I am just back from the university's rescue robotics group. They need a tracked search-and-rescue robot with a stereo camera on a mast and a laser scanner. It goes into damaged buildings ahead of people and serves their own experiments. They will build ten a year for themselves and partner labs, and they change equipment often.

What they ask for:
- Climb and descend stairs with 170 mm risers and 230 mm goings. Reach 0.45 m/s on the flat, with 25 mm free under the belly.
- Pass a 550 mm opening. At most 950 mm long at full stretch, and 400 mm high when driving on level ground.
- At most 30 kg ready to run. On top of that, 3 kg of instruments on the main deck and 0.1 kg beside the camera.
- Two hours at a mean 130 W from the packs they already own: 25.9 V, 5 Ah, 37 x 130 x 70 mm, 0.68 kg. Packs are swapped in the field.
- Camera: 157 x 47.4 x 36 mm, 0.34 kg. It must look 80 degrees to each side and 40 degrees up and down.
- Scanner: 60 x 60 x 87 mm, 0.21 kg. It must stay level on the stairs and when the robot leans 30 degrees sideways.
- Their wireless router, 196 x 144 x 28 mm, rides on top.
- When stopped or without power, the robot must hold its place on the stairs. A stop must leave the computer and radio running.
- Dry dust and grit. No water rating is asked for.

The cost aim is 15,000 euros for parts and labour, without camera, scanner, router and computer. The maker is a small metalworking shop. It has no money for dedicated moulds or dies, and one fitter assembles everything with hand tools.

---

## What the stairs demand

The flight rises at 36.5°, and its nosings lie √(170² + 230²) = 286 mm apart. I size for 33 kg, the mass limit plus the deck load, which weighs 324 N.

- Climbing takes 324 × sin 36.5° = 193 N, or 96 N per track.
- For bumps I put the whole 324 N on any one track roller, and 486 N (half the weight at 3 g) on one front main wheel.
- A wheel of 90 mm radius cannot mount a 170 mm riser, so something must reach over it.

## Reaching over the first riser

| Question | Chosen | Alternative | Why it loses |
|---|---|---|---|
| First step | Narrow front body on two inboard tracks, pitching ±90° | Swinging tracks outboard | 470 + 2 × (50 + 5) = 580 mm, over the 550 mm opening |
| | | Fixed upturned nose | Ground run stays 480 mm, under two nosing pitches (572 mm) |
| Front track drive | Coupled to the main tracks | Own motors | Two more 1 kg gearmotors and two drivers, against the cost aim |
| Holding the pitch | Worm | Planetary head with brake | One more brake to supply and release |
| Main motors | Offset by a spur stage | In line with the axles | Two 195 mm motors need 390 mm; 342 mm is free between the side plates |

The front body pitches about the front main axle, so no belt changes length as it moves. With 190 mm from that axle to the nose axle, a 25° lift brings the nose axle to 170 mm. Stretched flat, the axles span 480 + 190 = 670 mm, so two nosings are always underneath.

The packs sit at the front of the hull. I estimate the centre of mass 330 mm ahead of the rear axle and 104 mm up. On the stairs its plumb line then lands 330 − 104 × tan 36.5° = 253 mm ahead of that axle. Shortening the main span would eat most of its length out of this margin. Even so, 253 mm is 33 mm less than one nosing pitch, so the tail drops briefly as a nosing leaves it. The main span must grow to cover that, and the length limit leaves 90 mm; then it needs a test.

## One motor for each side

The belt's pitch radius is 79.6 mm, so climbing needs 193 / 2 × 0.0796 = 7.7 N m at each sprocket. A 150 W brushed gearmotor, 43:1 with a 2.5:1 spur stage, gives 13 N m lasting and 22 N m peak. Speed is 6,940 / 107.5 = 65 rpm, or 0.54 m/s. The motor's spring-applied brake of 0.4 N m holds 43 N m at the sprocket.

The spur stage sets one motor 25 mm above the axle line and the other 25 mm below. They overlap across the hull with 9 mm between the motors. The pinion has an outer bearing, which spares the gearhead shaft. Each drive unit slides ±5 mm to tension its track.

Front main wheel and front-track wheel share one hub, which turns freely on the pitch shaft. All eight wheels are the same 25-tooth piece, so the tracks run 1:1.

## Lifting the hull with the nose

Pressing the nose down lifts the hull about the rear axle. The ground force is 324 × 330/670 = 160 N, and 160 × 0.19 = 30 N m at the pitch axis. The front body's own weight helps. The drive gives 30 N m lasting, which is no margin, and 80 N m peak, which covers a lift of seconds; the bought 30:1 worm set is rated 34 N m lasting and 125 N m peak. At 45°/s and about 40% worm efficiency, the worm takes 30 × 0.785 / 0.4 = 59 W, which leaves room for the gearhead's losses within the motor's 90 W.

The single-start worm has a lead angle of 4.6° and locks itself. Its end thrust is 30 N m / 30 mm = 1,000 N, so it runs in angular-contact bearings. A tolerance ring between wheel and hub slips at 110 N m: above the drive's peak, below the gear's.

The pitch shaft is weakest at a disc keyseat, where a 16.5 mm circle remains. Slip torque on one disc gives 125 MPa shear, and 486 N at 100 mm gives 110 MPa bending. Together that is about 240 MPa before belt tension and the keyseat's notch, which calls for pre-hardened 42CrMo4; fatigue with both has to be worked out before release.

## Pointing the camera and levelling the scanner

Four bus servos do this, each good for 1.5 N m at stall and 0.3 N m lasting. The camera head with the extra sensor weighs about 0.57 kg, some 50 mm above its tilt axis: 0.57 × 9.81 × 0.05 = 0.28 N m. The camera would cover a plain plate, so its plate reaches 26 mm past it at one end, with two M3 holes for that sensor. The scanner stands behind the router, with its window 30 mm above the antenna tips when level. A taller mast would spend the height limit.

## Two hours, and a stop that spares the computer

The task takes 260 Wh. Two packs hold 259 Wh and leave no reserve; three hold 388 Wh. They lift out by loops through a deck hatch, after four hatch screws and two strap screws.

The stop button opens a relay, which cuts the motor and servo supplies, and takes the current from the track brakes, whose springs then close them. Computer and router hang on a rail of their own.

## Ten robots without a mould

| Pieces | Material | Process and what it asks |
|---|---|---|
| Hull walls, side plates | 6061-T6, 5 and 6 mm | Laser-cut; pockets and seats milled, edge threads drilled in a jig |
| Floors, decks, nose panels, sensor brackets | 5052-H32, 1.5 to 3 mm | Laser-cut, most folded; inner radius one thickness |
| Worm box, drive plates | 6061-T6 | Milled; each drive plate's seats in one set-up, which holds the gears' centre distance |
| Wheel hubs, worm box cover | 6061-T6 | Turned, drilled in a jig |
| Roller pins, nose axles, spacers, pitch discs | 7075-T6 | Turned |
| Shafts, spur gears, clutch hub | 42CrMo4 | Turned, gears hobbed, seats ground |
| Wheels, rollers | Acetal | Turned; wheel tooth gaps milled |
| Cleats | Natural rubber | Cut from 8 mm sheet, glued to bought T20 belts |

Eighty wheels a year cannot repay a mould. Belts, worm set, gearmotors, servos, drivers and sealed bearings are bought.

## Cables, building and service

One sleeved 7 mm bundle crosses the pitch joint with slack. Camera and ranger leads loop over it in the open. Motor leads stay inboard of the drive plates, away from the gears.

The fitter builds the pitch shaft into the worm box and sets both in the left cheek. Then come right cheek, front wall, bulkhead, sides with their drives, cross members and floor. The front body follows, then wheels, tracks, deck, packs and scanner. Screws take hand tools; whether pressed bearings and clinch nuts go in with a vice has to be tried. Main tracks are tensioned by screws in the rear wall, with the clamps reached through the wheel's windows.

## Against the brief

| Target | Verdict |
|---|---|
| Stairs | Torque met, 7.7 of 13 N m; balance 33 mm short until the main span grows; then balance and grip to be tested |
| 0.45 m/s | Met, 0.54 |
| 25 mm clearance | Met, 28.6 at the lower roller pins' flanges |
| 550 wide, 950 long, 400 high | Met: 470; 850, or 860 with tensioners out; about 360, or 375 with the nose raised |
| 30 kg | Met on a 23 kg budget; the plate work may bring it near 26 kg, so weigh the first |
| 3 kg on deck, 0.1 kg on the head | Head has two holes beside the camera, but 0.28 of 0.3 N m is too close for an estimate: weigh it, and fit a stronger tilt servo if it is over; deck not met yet: four M4 nuts take a load of 75 × 115 mm and up to 150 mm tall, which is 1.6 kg at the camera's density; deck load on stairs to be tested |
| 2 h at 130 W | Met, 388 Wh against 260 |
| Packs swapped in the field | Met with two hex keys, six screws; the open camera and ranger leads cross the hatch and must be pushed aside |
| Router on top | Met, on four screws |
| Camera 80° and 40° | Met, 90° and 45° measured from the front body, with the nose below 55°; drawn 12° nose-up, it looks only 33° below the horizon, so ask the group where the 40° counts from |
| Scanner level | Met: tilt 60° against 36.5°, roll 45° against 30°; on the way upstairs the router blocks the level view straight ahead; if the group needs it, the scanner must move forward |
| Holding on stairs | Brakes met, 43 against 7.7 N m; grip, and the worm under vibration, to be tested |
| Stop spares computer and radio | To be tested; the circuit keeps both on their own rail |
| Dust | Not met yet, with open seams and gears; to be tested once they are closed |
| 15,000 euros | Not costed, so parts and hours must be priced before release; coupled tracks, one wheel design and no moulds serve it |

Weak spots, all open until mended or agreed with the group:
- The deck load belongs low and forward. On top of the router it can tip the robot backward on stairs. Its four M4 nuts therefore sit in the deck ahead of the router only, beside the hatch, and screws close them while they are empty. The room there is 75 × 115 mm. The load may stand 150 mm tall, which keeps it under the scanner's window. That makes 1.3 litres, or 1.6 kg at the camera's 1.27 kg per litre, so 3 kg fit only if the instruments are denser. At that height 3 kg bring the plumb line on the stairs from 253 to (30 × 253 + 3 × 130) / 33 = 242 mm, 44 mm under a nosing pitch, which the longer span must cover. The climb with it has to be tested before release, as a robot falling downstairs can hurt someone.
- The camera head swings back over that deck as the nose rises. With a load over 40 mm tall, the controller must be set to keep the nose below 45°; the first riser takes 25°.
- Above 55° of nose lift the camera must be centred and not tilted up, which the controller enforces. Turned and tilted at 55°, the end of the camera plate passes 33.5 × sin 55° + 129 × cos 55° = 101 mm above the pitch axis, 29 mm over the hatch screws; at 70° only 3 mm would be left.
- The hatch closes on a foam gasket, but the deck has none, and the spur gears run open inside the hull. The deck needs a gasket and more than its six screws to press on it. Each gear pair needs a cover, which has to be worked out round the pillars, as they stand only 2 mm from the gear. The computer's heat in the tighter hull then has to be tested.
- Open cable loops can snag; they need a guard that clears the hatch.
- A rock under the middle of the front floor will dent it; the 1.5 mm sheet needs a rib.
- Pan and roll servos carry their loads on the horn alone; the horn's load over bumps has to be worked out, or a second bearing added.

Still missing from the model that follows:
- The deck gasket with its screws, and the gear covers: they hold up release, as every job is dusty.
- Room on the deck for 3 kg of instruments no denser than the camera: it holds up release too, as the brief asks for that load.
- The longer main span, without which the tail drops on stairs: release waits for it.
- The guard for the cable loops and the rib for the front floor.

design.py (build123d, millimetres) builds the pieces and their assembly, and ends with product, the parts list, where each made piece names the folder of its shop programs. Its other words: bodies: what moves as one, the first standing still; joins: how the copies of a body hold; joints: a tree, each at 0 in the pose drawn; couples: gears, screws, belts and cables; cables: drawn only; order: each copy with the way it comes from, and how far; show: about six seconds of the product at work; carries: the load of its use; yearly: how many are made in a year; spec: the ratings, loads, sizes and flows of such a product; drives: what moves each axis; tools: tool points with their payload; tolerances: datums, sizes and fits that matter, by piece. Part 1 of 4:

FILE: design.py
"""Tracked search-and-rescue robot: a main body on two tracks, a pitching front body on two more
a stereo camera on a pan-tilt head and a laser scanner in a levelling gimbal.

The hull and the front body are drawn about the pitch axis: x across, y to the rear, z up.
Turned pieces are drawn along their own z, as steps of (diameter, length)."""
import math
from functools import cache

from build123d import *


RIGHT, LEFT = SIDES = (1, -1)
NOSE_UP = 12
PAN = 13
ROLL = 3
PITCH_RANGE = 90
EDGE = 0.5  # lead-in chamfer on turned edges
FIT = 0.04  # play of a pilot, taken off the spigot
SEAT = 0.01  # play of a shaft in its bearings and hubs, taken off the shaft
WHEEL_FIT = 0.15  # the same in the acetal wheels
PRESS, BOND = 0.02, 0.02  # a seat is so much under size for a pressed ring (an N6 fit), and over size for a bonded one
FLOAT = 0.8  # of two bearings one is pressed home; the seat of the other is so much deeper, and it is bonded where the shaft puts it
PITCH = {2: 0.4, 3: 0.5, 4: 0.7, 5: 0.8, 6: 1, 8: 1.25, 16: 1.5}  # metric threads
CLEAR = {2: 2.4, 3: 3.4, 4: 4.5, 5: 5.5, 6: 6.6, 8: 9}  # ISO 273 clearance holes
CLINCH = {3: 4.2, 4: 5.4}  # holes for press-in nuts and standoffs
KEYS = {4: (4, 2.5, 1.8), 5: (5, 3, 2.3), 6: (6, 3.5, 2.8), 8: (7, 4, 3.3)}  # DIN 6885 by width: height, depth in shaft and hub
# Bore, outside, width and inner ring. All have a rubber seal on each side (2RS); the 7201 is an angular-contact bearing
BEARINGS = {6002: (15, 32, 9, 20.4), 6004: (20, 42, 12, 27), 6804: (20, 32, 7, 23.8), 7201: (12, 32, 10, 18.4)}
SEATS = {number: outside - PRESS for number, (_, outside, _, _) in BEARINGS.items()}
SLIDES = {number: outside + BOND for number, (_, outside, _, _) in BEARINGS.items()}
SKIN, FLOOR_T, PLATE, WALL, MOUNT = 1.5, 2, 5, 6, 3  # sheet and plate thicknesses
SEAM, LAP = 0.3, 0.7  # gap between panels, and how far they stand over the side plates

# Tracks: T20 belts with a guide rib, and glued cleats two teeth apart, spread evenly
MAIN_SPAN, NOSE_SPAN = 480, 190
MAIN_X, FRONT_X, TRACK_W = 210, 155, 50
BELT_PITCH, WHEEL_TEETH = 20, 25
PITCH_R = BELT_PITCH * WHEEL_TEETH / (2 * math.pi)
WHEEL_D, BACK_R = 156.3, 82
TOOTH_H, TOOTH_ROOT, TOOTH_TIP = 5, 10.15, 6.5
GUIDE_H, GUIDE_W = 6.5, 7.5
CLEAT_H, CLEAT_ROOT, CLEAT_TIP, CLEAT_BEVEL = 8, 12, 8, 15
CLEAT_BED = 0.2  # the cleats bed so far into the glue line
CLEAT_AT = 15  # a cleat on the front main wheel stands this far above the horizontal
AXLE_Z = BACK_R - CLEAT_BED + CLEAT_H

# Wheels and rollers
WHEEL_W, WHEEL_WEB, WHEEL_DISH, WHEEL_BORE = 46, 6, 135, 48
GAP_R, GAP_DEPTH, GAP_FLANK = 3.6, 7.5, 25
GROOVE_TOP, GROOVE_FOOT, GROOVE_DEPTH = 14, 8, 7
HUB_BOLTS, HUB_CIRCLE, HUB_D, HUB_FLANGE = 5, 62, 72, 8
WINDOWS, WINDOW_D, WINDOW_CIRCLE = 10, 25, 104
CLAMP_RING_BORE = WHEEL_BORE + 0.5  # the ring spreads the wheel screws' load over the acetal
ROLLER_D, ROLLER_W, ROLLER_REACH, ROLLER_BORE_L, ROLLER_PLAY = 48, 24, 34, 14, 0.2
ROLLER_GROOVE = (ROLLER_D - 2 * (GUIDE_H - TOOTH_H), 10.4)  # its floor rides on the belt's unbroken guide, so the roller doesn't drop between the teeth
ROLLER_LAND, ROLLER_DISH = (ROLLER_D, (ROLLER_W - ROLLER_GROOVE[1]) / 2), (40, (ROLLER_W - ROLLER_BORE_L) / 2)
PIN_D, PIN_SEAT, PIN_SPIGOT, PIN_FLANGE, PIN_THREAD, PIN_CAP_THREAD = 12, 9, PLATE - 0.5, (24, 3), 15.5, 8  # the flange takes the roller's moment, the spigot its load
ROLLER = dict(outside=[ROLLER_LAND, ROLLER_GROOVE, ROLLER_LAND], inside=[ROLLER_DISH, (PIN_D, ROLLER_BORE_L), ROLLER_DISH])
ROLLER_PIN = dict(outside=[(PIN_SEAT - FIT, PIN_SPIGOT), PIN_FLANGE, (15, ROLLER_REACH - PIN_FLANGE[1] - ROLLER_BORE_L / 2 - ROLLER_PLAY), (PIN_D - 0.15, ROLLER_BORE_L + 2 * ROLLER_PLAY)])
ROLLER_YS = (138, 240, 342)
ROLLER_Z = WHEEL_D / 2 - TOOTH_H - ROLLER_D / 2

# Main hull
HULL_X, CHEEK_X = MAIN_X - ROLLER_REACH, 104  # outer faces
FLOOR_Z, DECK_Z = -56, 66  # inner faces
TONGUE_Y, STEP_Y, REAR_Y, HEEL = -51, 112, MAIN_SPAN + 66, 35  # the tracks reach further back than the tail
SIDE_Y = STEP_Y - 1.5  # the side plates lap past the bulkhead, which leaves metal beside their screws
HULL_SIDE = [(SIDE_Y, FLOOR_Z), (REAR_Y - HEEL, FLOOR_Z), (REAR_Y, FLOOR_Z + HEEL), (REAR_Y, DECK_Z), (SIDE_Y, DECK_Z)]
JOINT_ZS = (-38, -17, 4, 25, 46)  # screws that join the walls
FLOOR_SIDE_YS, FLOOR_CHEEK_YS, FLOOR_BULKHEAD_XS, FLOOR_FRONT_XS = (176, 291, 395, 480), (-30, 80), (-140, -45, 45, 140), (-55, 55)
SIDE_POCKETS, SIDE_POCKET_Z, POCKET_FLOOR, POCKET_R = ((155, 223), (257, 325), (359, 420)), (-38, 48), 1.7, 8  # inside the side plates, from y to y
CHEEK_POCKET = (77, 7, 44, 98)  # behind the front body's side plates: y, z, width, height
RIB_H, RIB_POST, RIB_END_SCREWS, RIB_FLOOR_XS = 18, (8, 6), (4.5, 13.5), (-125, -42, 42, 125)  # cross members, which back the floor and carry the power board
DECK_YS, TONGUE_DECK_X = (201, 497), 24
BLOCK_L, BLOCK_W, BLOCK_H, BLOCK_HOLES, BLOCK_REACH = 24, 22, 15, 14, 16  # corner block
SILL, BOX_NOTCH, STRAP_SCREWS = 13, 121, (-43, 90)  # the battery box passes through the bulkhead, over its sill
LOW_WINDOW = (-70, -17, 44, 50)  # in the bulkhead: x, z, width, height
HATCH, HATCH_LAP, HATCH_SCREWS = (148, 142), (7, 15), (110, 157)  # opening over the batteries
HATCH_SEAL = 1  # 2 mm foam, squeezed to half between deck and hatch
LOAD_AT, LOAD_HOLES = (-120, 178), (44, 94)  # nuts for instruments, ahead of the router and beside the hatch
GROMMET_HOLE, GROMMET_D, GROMMET_WAYS = 24, 30, 6.5  # the cables stand on this radius, each in a grip of its own
FORE_GRIPS, AFT_GRIPS, NOSE_GRIPS, BUNDLE_D = {0: 5, 1: 5, 3: 4}, {0: 4, 1: 4, 3: 3, 4: 3.5}, {0: 4, 1: 2.5, 3: 4.6}, 7  # way: diameter
DECK_GROMMETS = ((50, 200), (-115, 452))
GLAND_X, BUNDLE_X, GLAND_Z = 55, -55, 22  # the bundle leaves the hull and enters the front body
STOP_AT, SWITCH_AT, LED_AT = (119, 495), (128, 412), (128, 368)
STOP_BUTTON_D, STOP_BUTTON_DEEP, PANEL_NUT_H = 22, 35, 3  # under the deck
CHARGE_AT = (-60, 30)  # in the rear wall

# Track drives
SPUR_MODULE, PINION_TEETH, GEAR_TEETH, GEAR_W, GEAR_HUB, SPUR_BACKLASH = 1.5, 20, 50, 10, 5, 0.1
SPUR_SPAN, MOTOR_ANGLE = SPUR_MODULE * (PINION_TEETH + GEAR_TEETH) / 2, 152
MOTOR_AT = (SPUR_SPAN * math.cos(math.radians(MOTOR_ANGLE)), SPUR_SPAN * math.sin(math.radians(MOTOR_ANGLE)))
GEARHEAD_D, GEARHEAD_PILOT, GEARHEAD_CIRCLE = 42, 28, 35  # 42 mm planetary gearhead: pilot, four M4
MOTOR_SHAFT_D, MOTOR_SHAFT_L, MOTOR_COLLAR = 12, 29, 3
BRAKE_L, ENCODER_L = 36, 18  # a spring applies the brake, and 24 V lifts it
DRIVE_MOTOR, PITCH_MOTOR = (70, 40, 71 + BRAKE_L), (56, 35, 71)  # gearhead length, motor diameter and length
DRIVE_PLATE, PILLAR_L, PILLAR_SPIGOT, PILLAR_SEAT, ARM_R = 10, 26, 9, 3, 8
BEARING_PLATE_X = HULL_X - PLATE - DRIVE_PLATE
MOTOR_X = BEARING_PLATE_X - PILLAR_L - DRIVE_PLATE
PILLARS = ((33, -34), (-14, 46), (-44, -19))
CLAMPS = ((41, -14), (41, 14), (-44, 0))  # a key reaches them through the windows of the wheel
TRAVEL = 10  # of each tensioner
JACK_BLOCK, JACK_H, JACK_THREAD = 12, 16, 22  # the jack screw is turned from outside the rear wall, and draws the drive unit back
PILLAR = dict(outside=[(PILLAR_SPIGOT - 0.08, PILLAR_SEAT - 0.5), (13, PILLAR_L), (PILLAR_SPIGOT - 0.08, PILLAR_SEAT - 0.5)], inside=[(CLEAR[5], PILLAR_L + 2 * PILLAR_SEAT - 1)])
PINION = dict(outside=[(20, 14.5), (SPUR_MODULE * (PINION_TEETH + 2), 12), (22, 6.5), (20 - SEAT, 7)], inside=[(MOTOR_SHAFT_D, 40)])  # its outer end runs in a 6804
SPUR_GEAR = dict(outside=[(28, GEAR_HUB), (SPUR_MODULE * (GEAR_TEETH + 2), GEAR_W)], inside=[(15, GEAR_HUB + GEAR_W)])
GEAR_HOLES, GEAR_HOLE_D, GEAR_HOLE_CIRCLE = 6, 18, 46.5
GEAR_SPACER = dict(outside=[(20, 3.8)], inside=[(15.1, 3.8)])
DRIVE_SHAFT = dict(outside=[(15 - SEAT, 27), (20, 7), (15 - SEAT, 51.5)])
DRIVE_KEYSEATS = ((19.5, 12), (73, 20))  # middle, length
AXLE_SPACER_L = 18
AXLE_SPACER = dict(outside=[(20, AXLE_SPACER_L)], inside=[(15.1, AXLE_SPACER_L)])
DRIVE_HUB = dict(outside=[(28, 11), (HUB_D, HUB_FLANGE), (WHEEL_BORE - WHEEL_FIT, WHEEL_WEB)], inside=[(15, 25)])
ROLLER_CAP, HUB_CAP, SHAFT_CAP = (dict(outside=[(d, length)], inside=[(CLEAR[screw], length)]) for screw, d, length in ((4, 16, 3), (6, 20, 3.5), (8, 26, 4)))

# Pitch drive
# The worm and its throated wheel are sold as a matched set. Their lead angle is 4.6 degrees, so the worm locks itself
WORM_X, WORM_MODULE, WORM_D, WORM_TEETH = -71, 2, 25, 30
WORM_WHEEL_D = WORM_MODULE * WORM_TEETH
WORM_Z = (WORM_D + WORM_WHEEL_D) / 2
WORM_L, WORM_HUB, WORM_KEY_L, WORM_SOCKET, WORM_KEYWAY = 46, (18, 7), 25, 26, 22
WORM_RELIEF = (16, 2)  # the broach runs out into this groove
WORM = dict(outside=[WORM_HUB, (WORM_D, WORM_L - 2 * WORM_HUB[1]), WORM_HUB], inside=[(12, WORM_L)])
WORM_WHEEL_W, WORM_WHEEL_BORE = 26, 40
WORM_WHEEL = dict(outside=[(52, 4), (WORM_WHEEL_D + 3 * WORM_MODULE, WORM_WHEEL_W - 8), (52, 4)], inside=[(WORM_WHEEL_BORE, WORM_WHEEL_W)])
THRUST_Y, SHIM = WORM_L / 2 + BEARINGS[7201][2], (22, 31.9, 0.3)  # outer faces of the worm's bearings; the shim takes up their end play
WORM_SHAFT = dict(outside=[(12 - SEAT, 2 * THRUST_Y), (18, 2.5), (20, 27)])
# The wheel grips its hub through a tolerance ring, which slips at 110 N m when the nose lands hard
CLUTCH_W, CLUTCH_SEAT, CLUTCH_SQUEEZE, CLUTCH_KEY_L = 20, 38, 0.03, 28
CLUTCH_LAND, CLUTCH_FLANGE = (WORM_WHEEL_BORE - 0.1, (WORM_WHEEL_W - CLUTCH_W) / 2 + 0.1), (46, 2.4)
CLUTCH_HUB = dict(outside=[(CLUTCH_SEAT, CLUTCH_W), CLUTCH_LAND, CLUTCH_FLANGE, (36, 3.5)], inside=[(25 - SEAT - PRESS, 29)])
WORM_SPACER = dict(outside=[(27, 3.5), CLUTCH_FLANGE, CLUTCH_LAND], inside=[(25.1, 9)])
BOX_W, BOX_HALF, BOX_TOP, BOX_ROOM, BOX_INSIDE = 54, 44, 64, 68, 16.5
BOX_SCREWS, BOX_SCREW_BORE, BOX_SCREW_SINK = ((26, 57), (-26, 57), (-27, 27), (-27, -27)), 10, 2.8  # in the left cheek, clear of its stop groove
WORM_RELIEF_D = 25  # clears the inner rings of the worm's bearings
COVER_CIRCLE, COVER_T, COVER_SPIGOT, SEAL, SENSOR_R, SENSOR_SCREWS = 77, 5, 4.5, (25, 37, 7), 24, 58  # shaft seal to DIN 3760
BOX_COVER = dict(outside=[(BOX_ROOM - FIT, COVER_SPIGOT), (86, COVER_T)], inside=[SEAL[1:], (32, COVER_SPIGOT + COVER_T - SEAL[2])])
FLANGE_W, FLANGE_H, FLANGE_T, FLANGE_SPIGOT, FLANGE_SINK = 50, 43, 22, BOX_HALF - THRUST_Y - SHIM[2], 4.5
FLANGE_SCREWS = [(x, z) for x in (-19.5, 19.5) for z in (-16, 16)]
PITCH_MOTOR_TURN = 45  # the gearhead's screws stand toward the flange's corners, which leaves metal round their counterbores
SHOULDER_X, SHAFT_END_X, SHAFT_SPACER_L = 90, 218.5, 5
PITCH_SHAFT = dict(outside=[(20 - SEAT, SHAFT_END_X - SHOULDER_X), (25 - SEAT, 2 * SHOULDER_X), (20 - SEAT, SHAFT_END_X - SHOULDER_X)])
DISC_KEY_X, DISC_KEY_L = 124, 28
HOUSING_FLANGE, HOUSING_SPIGOT, HOUSING_CIRCLE, HOUSING_LIP = 8, 48, 56, 37  # the shaft has two bearings: in the worm box, and in this housing on the right
PITCH_HOUSING = dict(outside=[(66, HOUSING_FLANGE), (HOUSING_SPIGOT - FIT, WALL)], inside=[(SLIDES[6004], 12 + FLOAT), (HOUSING_LIP, 2 - FLOAT)])
SHAFT_SPACER = dict(outside=[(26, SHAFT_SPACER_L)], inside=[(20.1, SHAFT_SPACER_L)])
DISC_X, DISC_T, DISC_PILOT, DISC_CIRCLE, DISC_BOLTS = 107, 9, 40, 76, 6
PITCH_DISC = dict(outside=[(100, DISC_T), (DISC_PILOT - FIT, PLATE), (34, 20)], inside=[(20, 34)])
STOP_R, STOP_PIN, STOP_PIN_L, STOP_PIN_HOLE, STOP_BUFFER = 42, 8, 16, 7.97, 12
STOP_SWING, STOP_GROOVE_W, STOP_GROOVE_DEPTH = PITCH_RANGE + 3, STOP_BUFFER + 1, 4.5
HUB_X, HUB_GAP = 146, MAIN_X - FRONT_X - WHEEL_WEB
COUPLED_HUB = dict(outside=[(WHEEL_BORE - WHEEL_FIT, 12), (HUB_D, HUB_FLANGE), (44, HUB_GAP - 2 * HUB_FLANGE), (HUB_D, HUB_FLANGE), (WHEEL_BORE - WHEEL_FIT, 12)], inside=[(SEATS[6004], 12), (37, HUB_GAP - FLOAT), (SLIDES[6004], 12 + FLOAT)])
HUB_SPACER = dict(outside=[(25, HUB_GAP)], inside=[(20.1, HUB_GAP)])

# Front body: the corners of its side plates, over which the panels lie
FRONT_SIDE_X = FRONT_X - ROLLER_REACH  # outer face
BACK_Y, FRONT_TOP = -103, 74.5
CROWN, BROW, CHEEKBONE, LIP, CREASE, CHIN, KEEL = (-168, FRONT_TOP), (-227, 58), (-227, 20), (-241.5, 20), (-241.5, -13), (-211.5, -53), (-82, -59)
SHOULDER, FRONT_BOSS_R = (-90, FRONT_TOP), 52
FRONT_WINDOW = (-71, 4, 32, 72)  # lightens the side plates behind the back wall: y, z, width, height
DECK_FLANGE = 12  # stiffens the front deck under the camera
NOSE_BLOCK_W, NOSE_BLOCK_BACK = 34, -212
NOSE_SCREW_X = 105
NOSE_UPPER_SCREWS, NOSE_LOWER_SCREWS = (7, 23), (11, 30)  # down each facet
NOSE_SIDE_SCREWS = ((-224, 11), (-224, 0), (-221, -11), (-218, -22))
LAMP_X, LAMP_Z, LAMP_HOLE, LAMP_D, LAMP_DEEP = 68, 37, 20, 26, 26
RANGER_SPAN, RANGER_HOLE, RANGER_SCREWS = 26, 16.5, 58
TENSION_X, TENSION_Z, TENSION_BLOCK = 88, 9, (34, 20, 30)
FRONT_GROMMET = (72, -128)
AXLE_SLOT = 12.2  # the nose axle slides in it to tension the track
NOSE_AXLE = dict(outside=[(12, PLATE - 0.5), (28, 8), (20, 11), (15 - SEAT, 35.5)])
NOSE_HUB = dict(outside=[(40, 4), (HUB_D, HUB_FLANGE), (WHEEL_BORE - WHEEL_FIT, WHEEL_WEB), (40, 18)], inside=[(SEATS[6002], 9), (28, AXLE_SPACER_L - FLOAT), (SLIDES[6002], 9 + FLOAT)])
NOSE_HUB_X = 140

# Bus servos of the AX-12 size, and what they carry
SERVO_W, SERVO_T, SERVO_HEAD, SERVO_TAIL = 32, 32, 11.5, 38.5
SERVO_HOLES = [(x, y) for x in (-13.5, 13.5) for y in (-14.5, -30.5)]  # AX-12 mounting rails
SERVO_BOSS, SERVO_BOSS_Y, SERVO_SOCKETS = (20, 42, 3), -14.5, (18.6, 5.2, -19)  # AX-12: both faces are raised between the rails, and the back has two bus sockets
SERVO_PLAY = 0.5  # round the raised faces
HORN_D, HORN_H, HORN_CIRCLE = 22, 5, 16  # AX-12 horn with four M2
EAR_BACK = HORN_D / 2 + 0.5  # a cradle ends so far short of the servo's axis
HORN_FACE = SERVO_T / 2 + HORN_H
PAN_Y, PAN_RISE = -138, 44.5
BRACKET_H, BRACKET_W, BRACKET_HOLES, BUSH_D = 25, 24, 26, 8  # holes and bush
BUSH_L = HORN_H - SERVO_BOSS[2] + SKIN + 0.3
IDLER_BUSH = dict(outside=[(BUSH_D - 0.2, BUSH_L), (12, 1.5)], inside=[(CLEAR[3], BUSH_L + 1.5)])
CAMERA_L, CAMERA_D, CAMERA_H, BASELINE, LENS_D = 157, 47.4, 36, 120, 19
HEAD_LAMP_D, HEAD_LAMP_L, HEAD_LAMP_Z = 31, 44, 53.5
CAMERA_SCREWS, HEAD_LAMP_SCREWS, POST_Y = 90, 12, 27
SHELF_L, SHELF_HOLES = 26, 20  # the camera plate reaches so far past the camera, for one more small sensor
STAND_Y, STAND_W, STAND_FOOT, STAND_TOP, STAND_CORNER, ROLL_Z = 445, 96, 46, 17, 14, 116
STAND_WINDOW = (30, 33, 18, 36)  # x, z, width, height
STAND_SCREWS = [(x, STAND_Y + y) for x in (-38, 38) for y in (14, 38)]
ROLL_REACH, ROLL_RISE = 30, 36  # from the roll horn to the tilt axis
SCANNER_W, SCANNER_BASE, SCANNER_H, SCANNER_PLATE = 60, 40, 87, 4
SCANNER_SCREWS = [(x, y) for x in (-20, 20) for y in (-20, 20)]
ROUTER, ROUTER_Y, ANTENNA_X, ANTENNA_H = (196, 144, 28), 332, 70, 110
ROUTER_SCREWS = [(x, y) for x in (-80, 80) for y in (-55, 55)]
LAN_X, LAN_PITCH, WAN_X = 31, 16, -24

# Supply and electronics
PACK, PACK_SOCKET, PACK_LOOP = (37, 130, 70), 43, (20, 34, 22, -30)  # each pack is lifted by a loop: width, length, height, y
PAD, PAD_FITTED, CUSHION = 5, 4.5, (100, 12)  # a light squeeze: a pack pulls out by hand
BOX_AT, BOX_INNER, BOX_STANDOFF = (23, 95), (3 * PACK[0] + PAD_FITTED, PACK[1] + PAD_FITTED, 50), 16
BATTERY_SCREWS = [(x, y) for x in (-40, 40) for y in (-50, 50)]
PACK_Z = FLOOR_Z - FLOOR_T + BOX_STANDOFF + SKIN + PAD_FITTED
STRAP_W, STRAP_END, STRAP_Z = 20, 5.5, PACK_Z + PACK[2]
DRIVER, DRIVERS_AT, DRIVER_SCREWS = (20, 80, 48), ((122, 165), (153, 165), (-153, 165)), 60
COMPUTER, COMPUTER_AT, COMPUTER_HOLES, STANDOFF_H = (102, 102), (-89, 172), (94, 90), 8
CONVERTER, CONVERTER_AT, CONVERTER_SCREWS = (100, 56, 24), (30, 197), 80
IMU, IMU_AT, IMU_SCREWS = (58, 58, 22), (-67, 80), 44
RESISTOR, RESISTOR_AT, RESISTOR_SCREWS = (50, 20, 12), (125, 229), 40  # the floor is its heat sink
BOARD, BOARD_AT, BOARD_HOLES = (220, 110, 1.6), (0, 308), (210, 100)
JUNCTION, JUNCTION_X, JUNCTION_SCREWS = (60, 24, 14), 25, 44
PLUGS = {  # middle of each connector on the power board
    "battery 1": (15, -45), "battery 2": (43, -45), "battery 3": (71, -45), "main switch": (82, 14), "charge socket": (93, -45), "converter": (2, 8),
    "right power": (30, 36), "pitch power": (80, 36), "left power": (92, 36), "resistor": (65, 38), "status lamp": (26, 49),
    "pitch signal": (-16, -48), "left signal": (-30, -48), "right signal": (-44, -48), "pitch encoder": (-61, -48),
    "front body": (-20, 49), "gimbal": (-46, 49), "stop button": (-62, 49), "left brake": (-76, 49), "right brake": (-90, 49),
}


# ---------------------------------------------------------------- shared features

BOTTOM, TOP = (Align.CENTER, Align.CENTER, Align.MIN), (Align.CENTER, Align.CENTER, Align.MAX)
X, Y, Z = Vector(1, 0, 0), Vector(0, 1, 0), Vector(0, 0, 1)
FLIP = Rot(180, 0, 0)


def polar(radius, angle):
    return radius * math.cos(math.radians(angle)), radius * math.sin(math.radians(angle))


def circle_of(diameter, count, start=0):
    return [polar(diameter / 2, start + 360 * k / count) for k in range(count)]


def corners_of(width, depth):
    return [(x * width / 2, y * depth / 2) for x in SIDES for y in SIDES]


def facing(point, way):
    """A place whose z points the given way."""
    return Location(Plane(point, z_dir=way))


def out(side, x, y=0, z=0, turn=0):
    """A place on one side whose z points outward, and whose x is turned from the rear toward the top."""
    return Location(Plane((side * x, y, z), (0, *polar(1, turn)), (side, 0, 0)))


def on_edge(a, b, steps, xs=(0,), lift=0):
    """Places along the edge from a to b of an anticlockwise side outline, pointing out of it."""
    along = Vector(0, b[0] - a[0], b[1] - a[1]).normalized()
    normal = along.cross(X)
    return [facing(Vector(x, *a) + along * step + normal * lift, normal) for x in xs for step in steps]


def between(a, b, distance):
    return tuple(Vector(a) + (Vector(b) - Vector(a)).normalized() * distance)[:2]


def length_of(profile):
    return sum(length for _, length in profile["outside"])


def stepped(steps, sign=1, edge=EDGE):
    """(radius, z) along a stepped shaft (sign 1) or bore (sign -1), with every proud corner chamfered."""
    points, z = [], 0
    for k, (d, length) in enumerate(steps):
        low, high = (not 0 <= n < len(steps) or sign * (d - steps[n][0]) > 3 * edge for n in (k - 1, k + 1))
        r, small = d / 2, d / 2 - sign * edge
        points += [(small, z), (r, z + edge)] if low else [(r, z)]
        z += length
        points += [(r, z - edge), (small, z)] if high else [(r, z)]
    return points


def half_section(outside, inside=(), edge=EDGE):
    skin = stepped(outside, 1, edge)
    core = stepped(inside, -1, edge) if inside else [(0, 0), (0, skin[-1][1])]
    with BuildSketch(Plane.XZ) as section:
        Polygon(*skin, *reversed(core), align=None)
    return section.sketch


def strip(line, thickness, plane):
    """Section of a bent sheet that lies to the right of the line; the inner bend radius is one thickness."""
    points = [Vector(p) for p in line]
    rights = [(b - a).normalized().cross(Z) for a, b in zip(points, points[1:])]
    pairs = list(zip(rights[:1] + rights, rights + rights[-1:]))
    far = [p + (a + b) * thickness / (1 + a.dot(b)) for p, (a, b) in zip(points, pairs)]
    lefts = [a.cross(b).Z > 0 for a, b in pairs[1:-1]]
    with BuildSketch(plane) as section:
        Polygon(*points, *reversed(far), align=None)
        for near, other, left in zip(points[1:-1], far[1:-1], lefts):
            fillet(section.vertices().sort_by_distance(near)[0], thickness * (1 if left else 2))
            fillet(section.vertices().sort_by_distance(other)[0], thickness * (2 if left else 1))
    return section.sketch


def belted(discs):
    """The outline that a belt takes round discs (x, y, radius), given anticlockwise."""
    touches = []
    for (x0, y0, r0), (x1, y1, r1) in zip(discs, discs[1:] + discs[:1]):
        angle = math.degrees(math.atan2(y1 - y0, x1 - x0) - math.acos((r0 - r1) / math.hypot(x1 - x0, y1 - y0)))
        touches += [Vector(x0, y0) + Vector(polar(r0, angle)), Vector(x1, y1) + Vector(polar(r1, angle))]
    with BuildSketch() as outline:
        Polygon(*touches, align=None)
        for x, y, r in discs:
            with Locations((x, y)):
                Circle(r)
    return outline.sketch


def drilled(places, d, depth):
    """Plain holes that go in against each place's z."""
    with Locations(*places):
        Cylinder(d / 2, depth, align=TOP, mode=Mode.SUBTRACT)


def tapped(places, d, depth):
    """Blind tapped holes: the thread, and three pitches of core hole with the drill's point below it."""
    core, deep = (d - PITCH[d]) / 2, depth + 3 * PITCH[d]
    with BuildSketch(Plane.XZ, mode=Mode.PRIVATE) as section:
        Polygon((0, 0), (d / 2, 0), (d / 2, -depth), (core, -depth), (core, -deep), (0, -deep - 0.6 * core), align=None)
    hole = Solid.revolve(section.sketch.face(), 360, Axis.Z)
    with Locations(*places):
        add(hole, mode=Mode.SUBTRACT)


def spider(webs, arms):
    """A plate of webs, each belted round its discs, with round-ended arms from the middle to further points."""
    with BuildSketch() as outline:
        for discs in webs + [[(0, 0, ARM_R + 2), (x, y, ARM_R)] for x, y in arms]:
            add(belted(discs))
    return outline.sketch


def on_top(points, z):
    return [Pos(x, y, z) for x, y in points]


def keyway(bore, width, start, length):
    """DIN 6885 keyway in a hub, toward +x."""
    with Locations((0, 0, start)):
        Box(bore / 2 + KEYS[width][2], width, length, align=(Align.MIN, Align.CENTER, Align.MIN), mode=Mode.SUBTRACT)


def key_place(shaft, width, z):
    """The floor of a DIN 6885 keyseat on the +x side of a shaft."""
    return Location(Plane((shaft / 2 - KEYS[width][1], 0, z), Z, X))


def keyseat(shaft, width, z, length):
    with BuildSketch(key_place(shaft, width, z), mode=Mode.PRIVATE) as seat:
        SlotOverall(length, width)
    extrude(seat.sketch, amount=width, mode=Mode.SUBTRACT)


def involute_teeth(module, teeth, backlash):
    """Section of 20 degree involute teeth, with one tooth on +x."""
    pitch, pressure = module * teeth / 2, math.radians(20)
    base, tip, root = pitch * math.cos(pressure), pitch + module, pitch - 1.25 * module
    roll = lambda r: math.tan(math.acos(base / r)) - math.acos(base / r)
    half = lambda r: math.degrees((math.pi * module - backlash) / (4 * pitch) + roll(pitch) - roll(r))
    start = max(base, root + 0.3 * module)
    radii = [start + (tip - start) * k / 4 for k in range(5)]
    foot, step = half(start) + math.degrees(0.15 * module / root), 360 / teeth
    with BuildSketch() as section:
        with BuildLine():
            for k in range(teeth):
                rise, fall = ([polar(r, k * step + way * half(r)) for r in radii] for way in (-1, 1))
                Line(polar(root, k * step - foot), rise[0])
                Spline(*rise)
                ThreePointArc(rise[-1], polar(tip, k * step), fall[-1])
                Spline(*reversed(fall))
                Line(fall[0], polar(root, k * step + foot))
                ThreePointArc(polar(root, k * step + foot), polar(root, (k + 0.5) * step), polar(root, (k + 1) * step - foot))
        make_face()
    return section.sketch


def rounded_block(width, depth, height, radius, z=0):
    with BuildSketch(Plane.XY.offset(z), mode=Mode.PRIVATE) as plan:
        RectangleRounded(width, depth, radius)
    extrude(plan.sketch, amount=height)


# ---------------------------------------------------------------- screw patterns that several pieces share

SIDE_MID, CHEEK_MID, FRONT_MID = HULL_X - PLATE / 2, CHEEK_X - WALL / 2, FRONT_SIDE_X - PLATE / 2
NOSE_BLOCK_MID = FRONT_SIDE_X - PLATE - NOSE_BLOCK_W / 2
BULKHEAD_MID, FRONT_WALL_MID = STEP_Y + PLATE / 2, TONGUE_Y + PLATE / 2
BLOCK_Z, JACK_X = DECK_Z - BLOCK_H / 2, BEARING_PLATE_X + DRIVE_PLATE / 2
both = lambda x: (x, -x)
shifted = lambda points, by: [(x + by[0], y + by[1]) for x, y in points]
rib_ys = [BOARD_AT[1] + y for y in both(BOARD_HOLES[1] / 2)]
floor_points = ([(x, y) for x in both(SIDE_MID) for y in FLOOR_SIDE_YS] + [(x, y) for x in both(CHEEK_MID) for y in FLOOR_CHEEK_YS]
                + [(x, BULKHEAD_MID) for x in FLOOR_BULKHEAD_XS] + [(x, FRONT_WALL_MID) for x in FLOOR_FRONT_XS] + [(x, y) for x in RIB_FLOOR_XS for y in rib_ys])
deck_points = [(x, y) for x in both(HULL_X - PLATE - BLOCK_REACH) for y in DECK_YS] + [(x, TONGUE_Y + PLATE + BLOCK_REACH) for x in both(TONGUE_DECK_X)]
unit_points = ([(x, y + dy) for x, y in DRIVERS_AT for dy in both(DRIVER_SCREWS / 2)]
               + [(x + dx, y) for (x, y), span in ((CONVERTER_AT, CONVERTER_SCREWS), (IMU_AT, IMU_SCREWS), (RESISTOR_AT, RESISTOR_SCREWS)) for dx in both(span / 2)])
board_xs = (0, *both(BOARD_HOLES[0] / 2))
board_holes = [(x, y) for x in board_xs for y in both(BOARD_HOLES[1] / 2)]
computer_points, box_points, hatch_points = shifted(corners_of(*COMPUTER_HOLES), COMPUTER_AT), shifted(BATTERY_SCREWS, BOX_AT), shifted(corners_of(*HATCH_SCREWS), BOX_AT)
load_points = shifted(corners_of(*LOAD_HOLES), LOAD_AT)
roller_points, front_roller_points = ([(y, z) for y in ys for z in both(ROLLER_Z)] for ys in (ROLLER_YS, [-NOSE_SPAN / 2]))
junction_screws = [facing((JUNCTION_X + x, BACK_Y + SKIN, 0), Y) for x in both(JUNCTION_SCREWS / 2)]
pitch_motor_points = circle_of(GEARHEAD_CIRCLE, 4, PITCH_MOTOR_TURN)
pan_servo_points = [(y, PAN_Y - x) for x, y in SERVO_HOLES]  # its tail points to the left


def rear_screws(xs, lift=0):
    return on_edge(*HULL_SIDE[1:3], (24,), xs, lift) + on_edge(*HULL_SIDE[2:4], (43, 74), xs, lift)


def rib_screws(side, x):
    return [out(side, x, y, FLOOR_Z + z) for y in rib_ys for z in RIB_END_SCREWS]


def nose_screws(xs, lift=0):
    return on_edge(LIP, CREASE, NOSE_UPPER_SCREWS, xs, lift) + on_edge(CREASE, CHIN, NOSE_LOWER_SCREWS, xs, lift)


def cap_screws(xs, lift=0):
    return on_edge(CROWN, BROW, (9, 42), xs, lift) + on_edge(BROW, CHEEKBONE, (26,), xs, lift)


def front_deck_screws(xs, lift=0):
    return on_edge(SHOULDER, CROWN, (22, 68), xs, lift)


def front_floor_screws(xs, lift=0):
    return on_edge(CHIN, KEEL, (12, 52, 92), xs, lift)


def below(points, z):
    return [facing((x, y, z), -Z) for x, y in points]


def servo_window(plane, depth):
    """Room for the raised face of a servo that lies on the plane, with its horn or its sockets; it is cut both ways."""
    with BuildSketch(plane, mode=Mode.PRIVATE) as window:
        with Locations((0, SERVO_BOSS_Y)):
            RectangleRounded(*[size + 2 * SERVO_PLAY for size in SERVO_BOSS[:2]], 2)
        Circle(HORN_D / 2 + SERVO_PLAY)
    extrude(window.sketch, amount=depth, both=True, mode=Mode.SUBTRACT)


# ---------------------------------------------------------------- main hull

def mirrored(piece):
    with BuildPart() as other_hand:
        add(piece)
        mirror(about=Plane.YZ, mode=Mode.REPLACE)
    return other_hand.part


def make_right_side_plate():
    low, high = SIDE_POCKET_Z
    with BuildPart() as plate:
        with BuildSketch(Plane.YZ) as outline:
            Polygon(*HULL_SIDE, align=None)
            fillet([outline.vertices().sort_by_distance(corner)[0] for corner in HULL_SIDE[1:3]], FLOOR_T + 0.5)
            with Locations((MAIN_SPAN, 0)):  # the drive unit slides in these slots to tension the track
                SlotCenterToCenter(TRAVEL, 23, mode=Mode.SUBTRACT)
                with Locations(*CLAMPS):
                    SlotCenterToCenter(TRAVEL, CLEAR[6], mode=Mode.SUBTRACT)
        extrude(amount=PLATE / 2, both=True)
        with BuildSketch(Plane.YZ.offset(-PLATE / 2)):
            for start, end in SIDE_POCKETS:
                with Locations((start, low)):
                    RectangleRounded(end - start, high - low, POCKET_R, align=Align.MIN)
        extrude(amount=PLATE - POCKET_FLOOR, mode=Mode.SUBTRACT)
        drilled([out(RIGHT, PLATE / 2, y, z) for y, z in roller_points], PIN_SEAT, PLATE)
        drilled([out(RIGHT, PLATE / 2, BULKHEAD_MID, z) for z in JOINT_ZS] + rib_screws(RIGHT, PLATE / 2), CLEAR[3], PLATE)
        drilled([out(RIGHT, PLATE / 2, y + dy, BLOCK_Z) for y in DECK_YS for dy in both(BLOCK_HOLES / 2)], CLEAR[4], PLATE)
        drilled([out(RIGHT, PLATE / 2, REAR_Y - JACK_BLOCK / 2, z) for z in both(BLOCK_HOLES / 2)], CLEAR[4], PLATE)
        tapped(below([(0, y) for y in FLOOR_SIDE_YS], FLOOR_Z) + rear_screws((0,)), 3, 8)
    return plate.part


def make_left_side_plate():
    return mirrored(make_right_side_plate())


def cheek_plate(side):
    """What both cheeks share, in the BuildPart that is open."""
    with BuildSketch(Plane.YZ, mode=Mode.PRIVATE) as outline:
        with Locations((TONGUE_Y + PLATE, FLOOR_Z)):
            Rectangle(STEP_Y - TONGUE_Y - PLATE, DECK_Z - FLOOR_Z, align=Align.MIN)
        Circle(HOUSING_SPIGOT / 2, mode=Mode.SUBTRACT)
    extrude(outline.sketch, amount=WALL / 2, both=True)
    with BuildSketch(Plane.YZ.offset(side * WALL / 2), mode=Mode.PRIVATE) as groove:  # the ends of this blind groove are the hard stops
        with BuildLine(mode=Mode.PRIVATE) as swing:
            CenterArc((0, 0), STOP_R, -STOP_SWING, 2 * STOP_SWING)
        SlotArc(swing.wire(), STOP_GROOVE_W)
    extrude(groove.sketch, amount=STOP_GROOVE_DEPTH, dir=-side * X, mode=Mode.SUBTRACT)
    with BuildSketch(Plane.YZ.offset(side * WALL / 2), mode=Mode.PRIVATE) as pocket:
        with Locations(CHEEK_POCKET[:2]):
            RectangleRounded(*CHEEK_POCKET[2:], POCKET_R)
    extrude(pocket.sketch, amount=WALL - POCKET_FLOOR, dir=-side * X, mode=Mode.SUBTRACT)
    tapped([facing((0, TONGUE_Y + PLATE, z), -Y) for z in JOINT_ZS] + [facing((0, STEP_Y, z), Y) for z in JOINT_ZS], 3, 8)
    tapped(below([(0, y) for y in FLOOR_CHEEK_YS], FLOOR_Z), 3, 8)


def make_right_cheek():
    with BuildPart() as cheek:
        cheek_plate(RIGHT)
        drilled([out(RIGHT, WALL / 2, y, z) for y, z in circle_of(HOUSING_CIRCLE, 4, 45)], 4, WALL)
    return cheek.part


def make_left_cheek():
    screws = [out(LEFT, WALL / 2, y, z) for y, z in BOX_SCREWS]
    with BuildPart() as cheek:
        cheek_plate(LEFT)
        drilled(screws, CLEAR[5], WALL)
        drilled(screws, BOX_SCREW_BORE, BOX_SCREW_SINK)
    return cheek.part


def make_bulkhead():
    half = HULL_X - PLATE
    with BuildPart() as wall:
        with BuildSketch(Plane.XZ):
            with Locations((-half, FLOOR_Z)):
                Rectangle(2 * half, DECK_Z - FLOOR_Z, align=Align.MIN)
            with Locations((WORM_X, DECK_Z)):  # way for the pitch motor
                SlotCenterToCenter(2 * (DECK_Z - WORM_Z), GEARHEAD_D + 4, rotation=90, mode=Mode.SUBTRACT)
            with Locations((BOX_AT[0], FLOOR_Z + SILL)):  # way for the battery box
                RectangleRounded(BOX_NOTCH, DECK_Z - FLOOR_Z, 2, align=(Align.CENTER, Align.MIN), mode=Mode.SUBTRACT)
            with Locations((WORM_X, STRAP_Z)):  # steps for its strap
                RectangleRounded(STRAP_SCREWS[1] + STRAP_END + 1 - WORM_X, DECK_Z - FLOOR_Z, 1, align=Align.MIN, mode=Mode.SUBTRACT)
            with Locations(LOW_WINDOW[:2]):
                RectangleRounded(*LOW_WINDOW[2:], 10, mode=Mode.SUBTRACT)
        extrude(amount=PLATE / 2, both=True)
        drilled([facing((x, PLATE / 2, z), Y) for x in both(CHEEK_MID) for z in JOINT_ZS], CLEAR[3], PLATE)
        tapped([out(side, half, 0, z) for side in SIDES for z in JOINT_ZS] + below([(x, 0) for x in FLOOR_BULKHEAD_XS], FLOOR_Z), 3, 8)
        tapped(on_top([(x, 0) for x in STRAP_SCREWS], STRAP_Z), 3, 10.5)
    return wall.part


def make_cross_member():
    half = HULL_X - PLATE
    with BuildPart() as rib:
        with BuildSketch(Plane.XZ):
            Rectangle(2 * half, RIB_H, align=(Align.CENTER, Align.MIN))
            with Locations(*[(x, RIB_H) for x in board_xs]):  # posts for the power board
                Rectangle(*RIB_POST, align=(Align.CENTER, Align.MIN))
        extrude(amount=PLATE / 2, both=True)
        tapped([out(side, half, 0, z) for side in SIDES for z in RIB_END_SCREWS], 3, 8)
        tapped(below([(x, 0) for x in RIB_FLOOR_XS], 0) + on_top([(x, 0) for x in board_xs], RIB_H + RIB_POST[1]), 3, 8)
    return rib.part


def make_front_wall():
    with BuildPart() as wall:
        with BuildSketch(Plane.XZ):
            with Locations((-CHEEK_X, FLOOR_Z)):
                Rectangle(2 * CHEEK_X, DECK_Z - FLOOR_Z, align=Align.MIN)
        extrude(amount=PLATE / 2, both=True)
        drilled([facing((x, PLATE / 2, z), Y) for x in both(CHEEK_MID) for z in JOINT_ZS], CLEAR[3], PLATE)
        drilled([facing((x + dx, PLATE / 2, BLOCK_Z), Y) for x in both(TONGUE_DECK_X) for dx in both(BLOCK_HOLES / 2)], CLEAR[4], PLATE)
        drilled([facing((GLAND_X, PLATE / 2, GLAND_Z), Y)], 16, PLATE)  # M16 x 1.5 for the cable gland
        tapped(below([(x, 0) for x in FLOOR_FRONT_XS], FLOOR_Z), 3, 8)
    return wall.part


def hull_plan(rear, lap=0):
    with BuildSketch() as plan:
        right = shifted([(CHEEK_X, TONGUE_Y), (CHEEK_X, STEP_Y), (HULL_X, STEP_Y)], (lap, -lap)) + [(HULL_X + lap, rear)]
        Polygon(*right, *[(-x, y) for x, y in reversed(right)], align=None)
        fillet(plan.vertices(), 2)
    return plan.sketch


def make_floor():
    """Floor, heel and rear wall are one sheet, without a seam."""
    with BuildPart() as floor:
        extrude(strip([(TONGUE_Y - 10, FLOOR_Z), *HULL_SIDE[1:3], (REAR_Y, DECK_Z - SEAM)], FLOOR_T, Plane.YZ), amount=MAIN_X, both=True)
        extrude(hull_plan(REAR_Y + 10, 2 * LAP), amount=DECK_Z, both=True, mode=Mode.INTERSECT)
        with BuildSketch(Plane.XY.offset(FLOOR_Z)):  # reliefs for the flanges of the lower roller pins
            with Locations(*[(x, y) for x in both(HULL_X + 1.8) for y in ROLLER_YS]):
                RectangleRounded(4, PIN_FLANGE[0], 1.5)
        extrude(amount=-FLOOR_T, mode=Mode.SUBTRACT)
        drilled(on_top(floor_points + unit_points, FLOOR_Z) + rear_screws(both(SIDE_MID), FLOOR_T), CLEAR[3], FLOOR_T)
        drilled(on_top(computer_points + box_points, FLOOR_Z), CLINCH[3], FLOOR_T)
        drilled([facing((x, REAR_Y + FLOOR_T, 0), Y) for x in both(JACK_X)], CLEAR[5], FLOOR_T)
        drilled([facing((CHARGE_AT[0], REAR_Y + FLOOR_T, CHARGE_AT[1]), Y)], 16.3, FLOOR_T)
    return floor.part


def make_deck():
    with BuildPart() as deck:
        extrude(hull_plan(REAR_Y + FLOOR_T), amount=SKIN)
        with BuildSketch():
            with Locations(BOX_AT):
                RectangleRounded(*HATCH, 4)
        extrude(amount=SKIN, mode=Mode.SUBTRACT)
        drilled(on_top(deck_points, SKIN), CLEAR[5], SKIN)
        drilled(on_top(DECK_GROMMETS, SKIN), GROMMET_HOLE, SKIN)
        drilled(on_top(shifted(ROUTER_SCREWS, (0, ROUTER_Y)), SKIN), CLEAR[3], SKIN)
        drilled(on_top(STAND_SCREWS + hatch_points + load_points, SKIN), CLINCH[4], SKIN)
        for point, d in ((STOP_AT, STOP_BUTTON_D + 0.3), (SWITCH_AT, 12.3), (LED_AT, 8.3)):
            drilled(on_top([point], SKIN), d, SKIN)
    return deck.part


def make_battery_hatch():
    with BuildPart() as hatch:
        rounded_block(*[size + 2 * lap for size, lap in zip(HATCH, HATCH_LAP)], SKIN, 6)
        drilled(on_top(corners_of(*HATCH_SCREWS), SKIN), CLEAR[4], SKIN)
    return hatch.part


def make_hatch_gasket():
    with BuildPart() as gasket:
        rounded_block(*[size + 2 * lap for size, lap in zip(HATCH, HATCH_LAP)], HATCH_SEAL, 6)
        with BuildSketch():
            RectangleRounded(*HATCH, 4)
        extrude(amount=HATCH_SEAL, mode=Mode.SUBTRACT)
        drilled(on_top(corners_of(*HATCH_SCREWS), HATCH_SEAL), CLEAR[4], HATCH_SEAL)
    return gasket.part


def make_corner_block():
    with BuildPart() as block:
        Box(BLOCK_L, BLOCK_H, BLOCK_W, align=TOP)
        tapped(on_top([(x, 0) for x in both(BLOCK_HOLES / 2)], 0), 4, 9)
        drilled([facing((0, BLOCK_H / 2, -BLOCK_REACH), Y)], 5, BLOCK_H)
    return block.part


def make_jack_block():
    with BuildPart() as block:
        Box(JACK_BLOCK, BLOCK_L, JACK_H, align=TOP)
        tapped(on_top([(0, y) for y in both(BLOCK_HOLES / 2)], 0), 4, 9)
        drilled([facing((JACK_BLOCK / 2, 0, -DRIVE_PLATE / 2), X)], CLEAR[5], JACK_BLOCK)
    return block.part


# ---------------------------------------------------------------- track drives

def make_bearing_plate():
    hub, (lower, upper, _) = (0, 0, 20), CLAMPS
    with BuildPart() as plate:
        extrude(spider([[hub, (*lower, ARM_R), (*upper, ARM_R)], [hub, (*MOTOR_AT, 20), (*PILLARS[2], ARM_R)]], PILLARS[:2]), amount=DRIVE_PLATE)
        drilled([FLIP], SEATS[6002], 9)
        drilled(below([MOTOR_AT], 0), SLIDES[6804], 7 + FLOAT)
        drilled(below([(0, 0), MOTOR_AT], 0), 27, DRIVE_PLATE)
        drilled(below(PILLARS, 0), PILLAR_SPIGOT, PILLAR_SEAT)
        drilled(below(PILLARS, 0), 5, DRIVE_PLATE)
        drilled(below(CLAMPS, 0), 6, DRIVE_PLATE)
        tapped([facing((upper[0] + ARM_R, 0, DRIVE_PLATE / 2), X)], 5, JACK_THREAD)
    return plate.part


def make_motor_plate():
    with BuildPart() as plate:
        extrude(spider([[(0, 0, 20), (*MOTOR_AT, 22), (*PILLARS[2], ARM_R)]], PILLARS[:2]), amount=DRIVE_PLATE)
        drilled(on_top([(0, 0)], DRIVE_PLATE), SEATS[6002], 9)
        drilled(on_top([(0, 0)], DRIVE_PLATE), 27, DRIVE_PLATE)
        drilled(on_top([MOTOR_AT], DRIVE_PLATE), GEARHEAD_PILOT, DRIVE_PLATE)
        drilled(on_top(shifted(circle_of(GEARHEAD_CIRCLE, 4), MOTOR_AT), DRIVE_PLATE), CLEAR[4], DRIVE_PLATE)
        drilled(on_top(PILLARS, DRIVE_PLATE), PILLAR_SPIGOT, PILLAR_SEAT)
        drilled(on_top(PILLARS, DRIVE_PLATE), CLEAR[5], DRIVE_PLATE)
    return plate.part


def make_turned(profile, edge=EDGE):
    with BuildPart() as piece:
        revolve(half_section(**profile, edge=edge), Axis.Z)
    return piece.part


def make_gear_pillar():
    return make_turned(PILLAR, 0.3)


def make_gear_spacer():
    return make_turned(GEAR_SPACER)


def make_axle_spacer():
    return make_turned(AXLE_SPACER)


def make_roller_cap():
    return make_turned(ROLLER_CAP, 0.3)


def make_hub_cap():
    return make_turned(HUB_CAP, 0.3)


def make_shaft_cap():
    return make_turned(SHAFT_CAP, 0.3)


def make_pinion():
    (_, hub), (tip, face), _, _ = PINION["outside"]
    with BuildPart() as pinion:
        revolve(half_section(**PINION), Axis.Z)
        with BuildSketch(Plane.XY.offset(hub)):
            Circle(tip)
            add(involute_teeth(SPUR_MODULE, PINION_TEETH, SPUR_BACKLASH), mode=Mode.SUBTRACT)
        extrude(amount=face, mode=Mode.SUBTRACT)
        keyway(MOTOR_SHAFT_D, 4, 0, length_of(PINION))
    return pinion.part


def make_spur_gear():
    length = length_of(SPUR_GEAR)
    with BuildPart() as gear:
        revolve(half_section(**SPUR_GEAR), Axis.Z)
        extrude(involute_teeth(SPUR_MODULE, GEAR_TEETH, SPUR_BACKLASH), amount=length, mode=Mode.INTERSECT)
        drilled(on_top(circle_of(GEAR_HOLE_CIRCLE, GEAR_HOLES, 30), length), GEAR_HOLE_D, GEAR_W)
        keyway(15, 5, 0, length)
    return gear.part


def make_drive_shaft():
    with BuildPart() as shaft:
        revolve(half_section(**DRIVE_SHAFT), Axis.Z)
        for z, length in DRIVE_KEYSEATS:
            keyseat(15, 5, z, length)
        tapped([Pos(0, 0, length_of(DRIVE_SHAFT))], 6, 12)
    return shaft.part


def make_drive_hub():
    with BuildPart() as hub:
        revolve(half_section(**DRIVE_HUB), Axis.Z)
        drilled(on_top(circle_of(HUB_CIRCLE, HUB_BOLTS), length_of(DRIVE_HUB) - WHEEL_WEB), 5, HUB_FLANGE)
        keyway(15, 5, 0, length_of(DRIVE_HUB))
    return hub.part


# ---------------------------------------------------------------- pitch drive

def worm_box_outline():
    with BuildSketch(Plane.YZ) as outline:
        Circle(BOX_HALF)
        Rectangle(2 * BOX_HALF, BOX_TOP, align=(Align.CENTER, Align.MIN))
    return outline.sketch


BOX_SEAT_X = -SHOULDER_X - BEARINGS[6004][2] - WORM_X  # floor of the bearing's seat


def make_worm_box():
    """A closed box, filled with synthetic worm-gear grease. Its spigot sits in the left cheek."""
    face, rear = out(RIGHT, BOX_W / 2), facing((0, BOX_HALF, WORM_Z), Y)
    with BuildPart() as box:
        extrude(worm_box_outline(), amount=BOX_W / 2, both=True)
        with Locations(out(LEFT, BOX_W / 2)):
            Cylinder((HOUSING_SPIGOT - FIT) / 2, WALL, align=BOTTOM)
        drilled([face], BOX_ROOM, BOX_W / 2 + BOX_INSIDE)
        drilled([face], SEATS[6004], BOX_W / 2 - BOX_SEAT_X)
        drilled([face], HOUSING_LIP, BOX_W + WALL)
        drilled([rear], SLIDES[7201], BOX_HALF + THRUST_Y)
        drilled([rear], WORM_RELIEF_D, BOX_HALF + THRUST_Y + 3)
        tapped([face * Pos(x, y) for x, y in circle_of(COVER_CIRCLE, 4, 45)], 4, 8.5)
        tapped([facing((x, BOX_HALF, WORM_Z + z), Y) for x, z in FLANGE_SCREWS], 4, 9.5)
        tapped([out(LEFT, BOX_W / 2, y, z) for y, z in BOX_SCREWS], 5, 10.5)
    return box.part


def make_worm_box_cover():
    top = length_of(BOX_COVER)
    with BuildPart() as cover:
        revolve(half_section(**BOX_COVER), Axis.Z)
        drilled(on_top(circle_of(COVER_CIRCLE, 4, 45), top), CLEAR[4], COVER_T)
        tapped(on_top(circle_of(SENSOR_SCREWS, 2, 90), top), 3, 6)
    return cover.part


def make_motor_flange():
    with BuildPart() as flange:
        rounded_block(FLANGE_W, FLANGE_H, FLANGE_T, 4)
        Cylinder((SLIDES[7201] - FIT) / 2, FLANGE_SPIGOT, align=TOP)  # pilots in the box, and backs the worm's rear bearing through the shim
        drilled([Pos(0, 0, FLANGE_T)], WORM_RELIEF_D, FLANGE_T + FLANGE_SPIGOT)
        drilled([Pos(0, 0, FLANGE_T)], GEARHEAD_PILOT, 2.5)
        drilled(on_top(FLANGE_SCREWS + pitch_motor_points, FLANGE_T), CLEAR[4], FLANGE_T)
        drilled(below(pitch_motor_points, -FLANGE_SPIGOT), 7.5, FLANGE_SPIGOT + FLANGE_SINK)
    return flange.part


def make_worm_shaft():
    top = length_of(WORM_SHAFT)
    with BuildPart() as shaft:
        revolve(half_section(**WORM_SHAFT), Axis.Z)
        keyseat(12, 4, THRUST_Y, WORM_KEY_L)
        drilled([Pos(0, 0, top)], MOTOR_SHAFT_D, WORM_SOCKET)
        with Locations((0, 0, top - EDGE)):
            Cone(MOTOR_SHAFT_D / 2, MOTOR_SHAFT_D / 2 + EDGE, EDGE, align=BOTTOM, mode=Mode.SUBTRACT)
        keyway(MOTOR_SHAFT_D, 4, top - WORM_KEYWAY, WORM_KEYWAY)
        drilled([Pos(0, 0, top - WORM_KEYWAY)], *WORM_RELIEF)
    return shaft.part


def make_clutch_hub():
    with BuildPart() as hub:
        revolve(half_section(**CLUTCH_HUB), Axis.Z)
        keyway(25, 8, 0, length_of(CLUTCH_HUB))
    return hub.part


def make_worm_spacer():
    return make_turned(WORM_SPACER, 0.3)


CLUTCH_X = WORM_X - CLUTCH_W / 2
PITCH_KEYSEATS = [(25, 8, SHAFT_END_X + CLUTCH_X + length_of(CLUTCH_HUB) / 2, CLUTCH_KEY_L)] + [(20, 6, SHAFT_END_X + x, DISC_KEY_L) for x in both(DISC_KEY_X)]


def make_pitch_shaft():
    with BuildPart() as shaft:
        revolve(half_section(**PITCH_SHAFT), Axis.Z)
        for seat in PITCH_KEYSEATS:
            keyseat(*seat)
        tapped([FLIP, Pos(0, 0, 2 * SHAFT_END_X)], 8, 16)
    return shaft.part

def make_pitch_housing():
    with BuildPart() as housing:
        revolve(half_section(**PITCH_HOUSING), Axis.Z)
        drilled(on_top(circle_of(HOUSING_CIRCLE, 4, 45), HOUSING_FLANGE), CLEAR[4], HOUSING_FLANGE)
    return housing.part


def make_shaft_spacer():
    return make_turned(SHAFT_SPACER)


def make_hub_spacer():
    return make_turned(HUB_SPACER)


def make_pitch_disc():
    with BuildPart() as disc:
        revolve(half_section(**PITCH_DISC), Axis.Z)
        drilled(on_top(circle_of(DISC_CIRCLE, DISC_BOLTS, 30), DISC_T), 5, DISC_T)
        drilled(on_top([(STOP_R, 0)], DISC_T), STOP_PIN_HOLE, DISC_T)
        keyway(20, 6, 0, length_of(PITCH_DISC))
    return disc.part


# ---------------------------------------------------------------- wheels, rollers and tracks

def make_coupled_hub():
    with BuildPart() as hub:
        revolve(half_section(**COUPLED_HUB), Axis.Z)
        for z in (12 + HUB_FLANGE, 12 + HUB_GAP):
            drilled(on_top(circle_of(HUB_CIRCLE, HUB_BOLTS), z), 5, HUB_FLANGE)
    return hub.part


def make_nose_hub():
    with BuildPart() as hub:
        revolve(half_section(**NOSE_HUB), Axis.Z)
        drilled(on_top(circle_of(HUB_CIRCLE, HUB_BOLTS), FRONT_X - WHEEL_WEB / 2 - NOSE_HUB_X), 5, HUB_FLANGE)
    return hub.part


def make_nose_axle():
    with BuildPart() as axle:
        revolve(half_section(**NOSE_AXLE), Axis.Z)
        tapped([FLIP], 8, 13)
        tapped([Pos(0, 0, length_of(NOSE_AXLE))], 6, 12)
    return axle.part


def tooth_gap():
    """The gap for one T20 belt tooth, on +x: flank, round root, flank."""
    centre = Vector(WHEEL_D / 2 - GAP_DEPTH + GAP_R, 0)
    touch = centre + Vector(polar(GAP_R, 90 + GAP_FLANK))
    mouth = touch + Vector(polar(10, GAP_FLANK))
    return [(mouth.X, mouth.Y), (touch.X, touch.Y), (centre.X - GAP_R, 0), (touch.X, -touch.Y), (mouth.X, -mouth.Y)]


def make_wheel():
    rim, gap, dish = WHEEL_D / 2, tooth_gap(), (WHEEL_W - WHEEL_WEB) / 2
    with BuildPart() as wheel:
        with BuildSketch(Plane.XZ):
            with Locations((0, -WHEEL_W / 2)):
                Polygon(*stepped([(WHEEL_D, WHEEL_W)]), *reversed(stepped([(WHEEL_DISH, dish), (WHEEL_BORE, WHEEL_WEB), (WHEEL_DISH, dish)], -1)), align=None)
            Polygon((rim, GROOVE_TOP / 2), (rim - GROOVE_DEPTH, GROOVE_FOOT / 2), (rim - GROOVE_DEPTH, -GROOVE_FOOT / 2), (rim, -GROOVE_TOP / 2), align=None, mode=Mode.SUBTRACT)
        revolve(axis=Axis.Z)
        with BuildSketch(mode=Mode.PRIVATE) as one:
            with BuildLine():
                Polyline(gap[1], gap[0], gap[4], gap[3])
                ThreePointArc(*gap[1:4])
            make_face()
        with BuildSketch():
            with PolarLocations(0, WHEEL_TEETH):
                add(one.sketch)
        extrude(amount=WHEEL_W, both=True, mode=Mode.SUBTRACT)
        drilled(on_top(circle_of(HUB_CIRCLE, HUB_BOLTS), WHEEL_WEB / 2), CLEAR[5], WHEEL_WEB)
        drilled(on_top(circle_of(WINDOW_CIRCLE, WINDOWS), WHEEL_WEB / 2), WINDOW_D, WHEEL_WEB)
    return wheel.part


def make_clamp_ring():
    with BuildPart() as ring:
        with BuildSketch():
            Circle(HUB_D / 2 + 1)
            Circle(CLAMP_RING_BORE / 2, mode=Mode.SUBTRACT)
            with PolarLocations(HUB_CIRCLE / 2, HUB_BOLTS):
                Circle(CLEAR[5] / 2, mode=Mode.SUBTRACT)
        extrude(amount=SKIN)
    return ring.part


def make_roller():
    return make_turned(ROLLER)


def make_roller_pin():
    with BuildPart() as pin:
        revolve(half_section(**ROLLER_PIN, edge=0.3), Axis.Z)
        tapped([FLIP], 6, PIN_THREAD)
        tapped([Pos(0, 0, length_of(ROLLER_PIN))], 4, PIN_CAP_THREAD)
    return pin.part
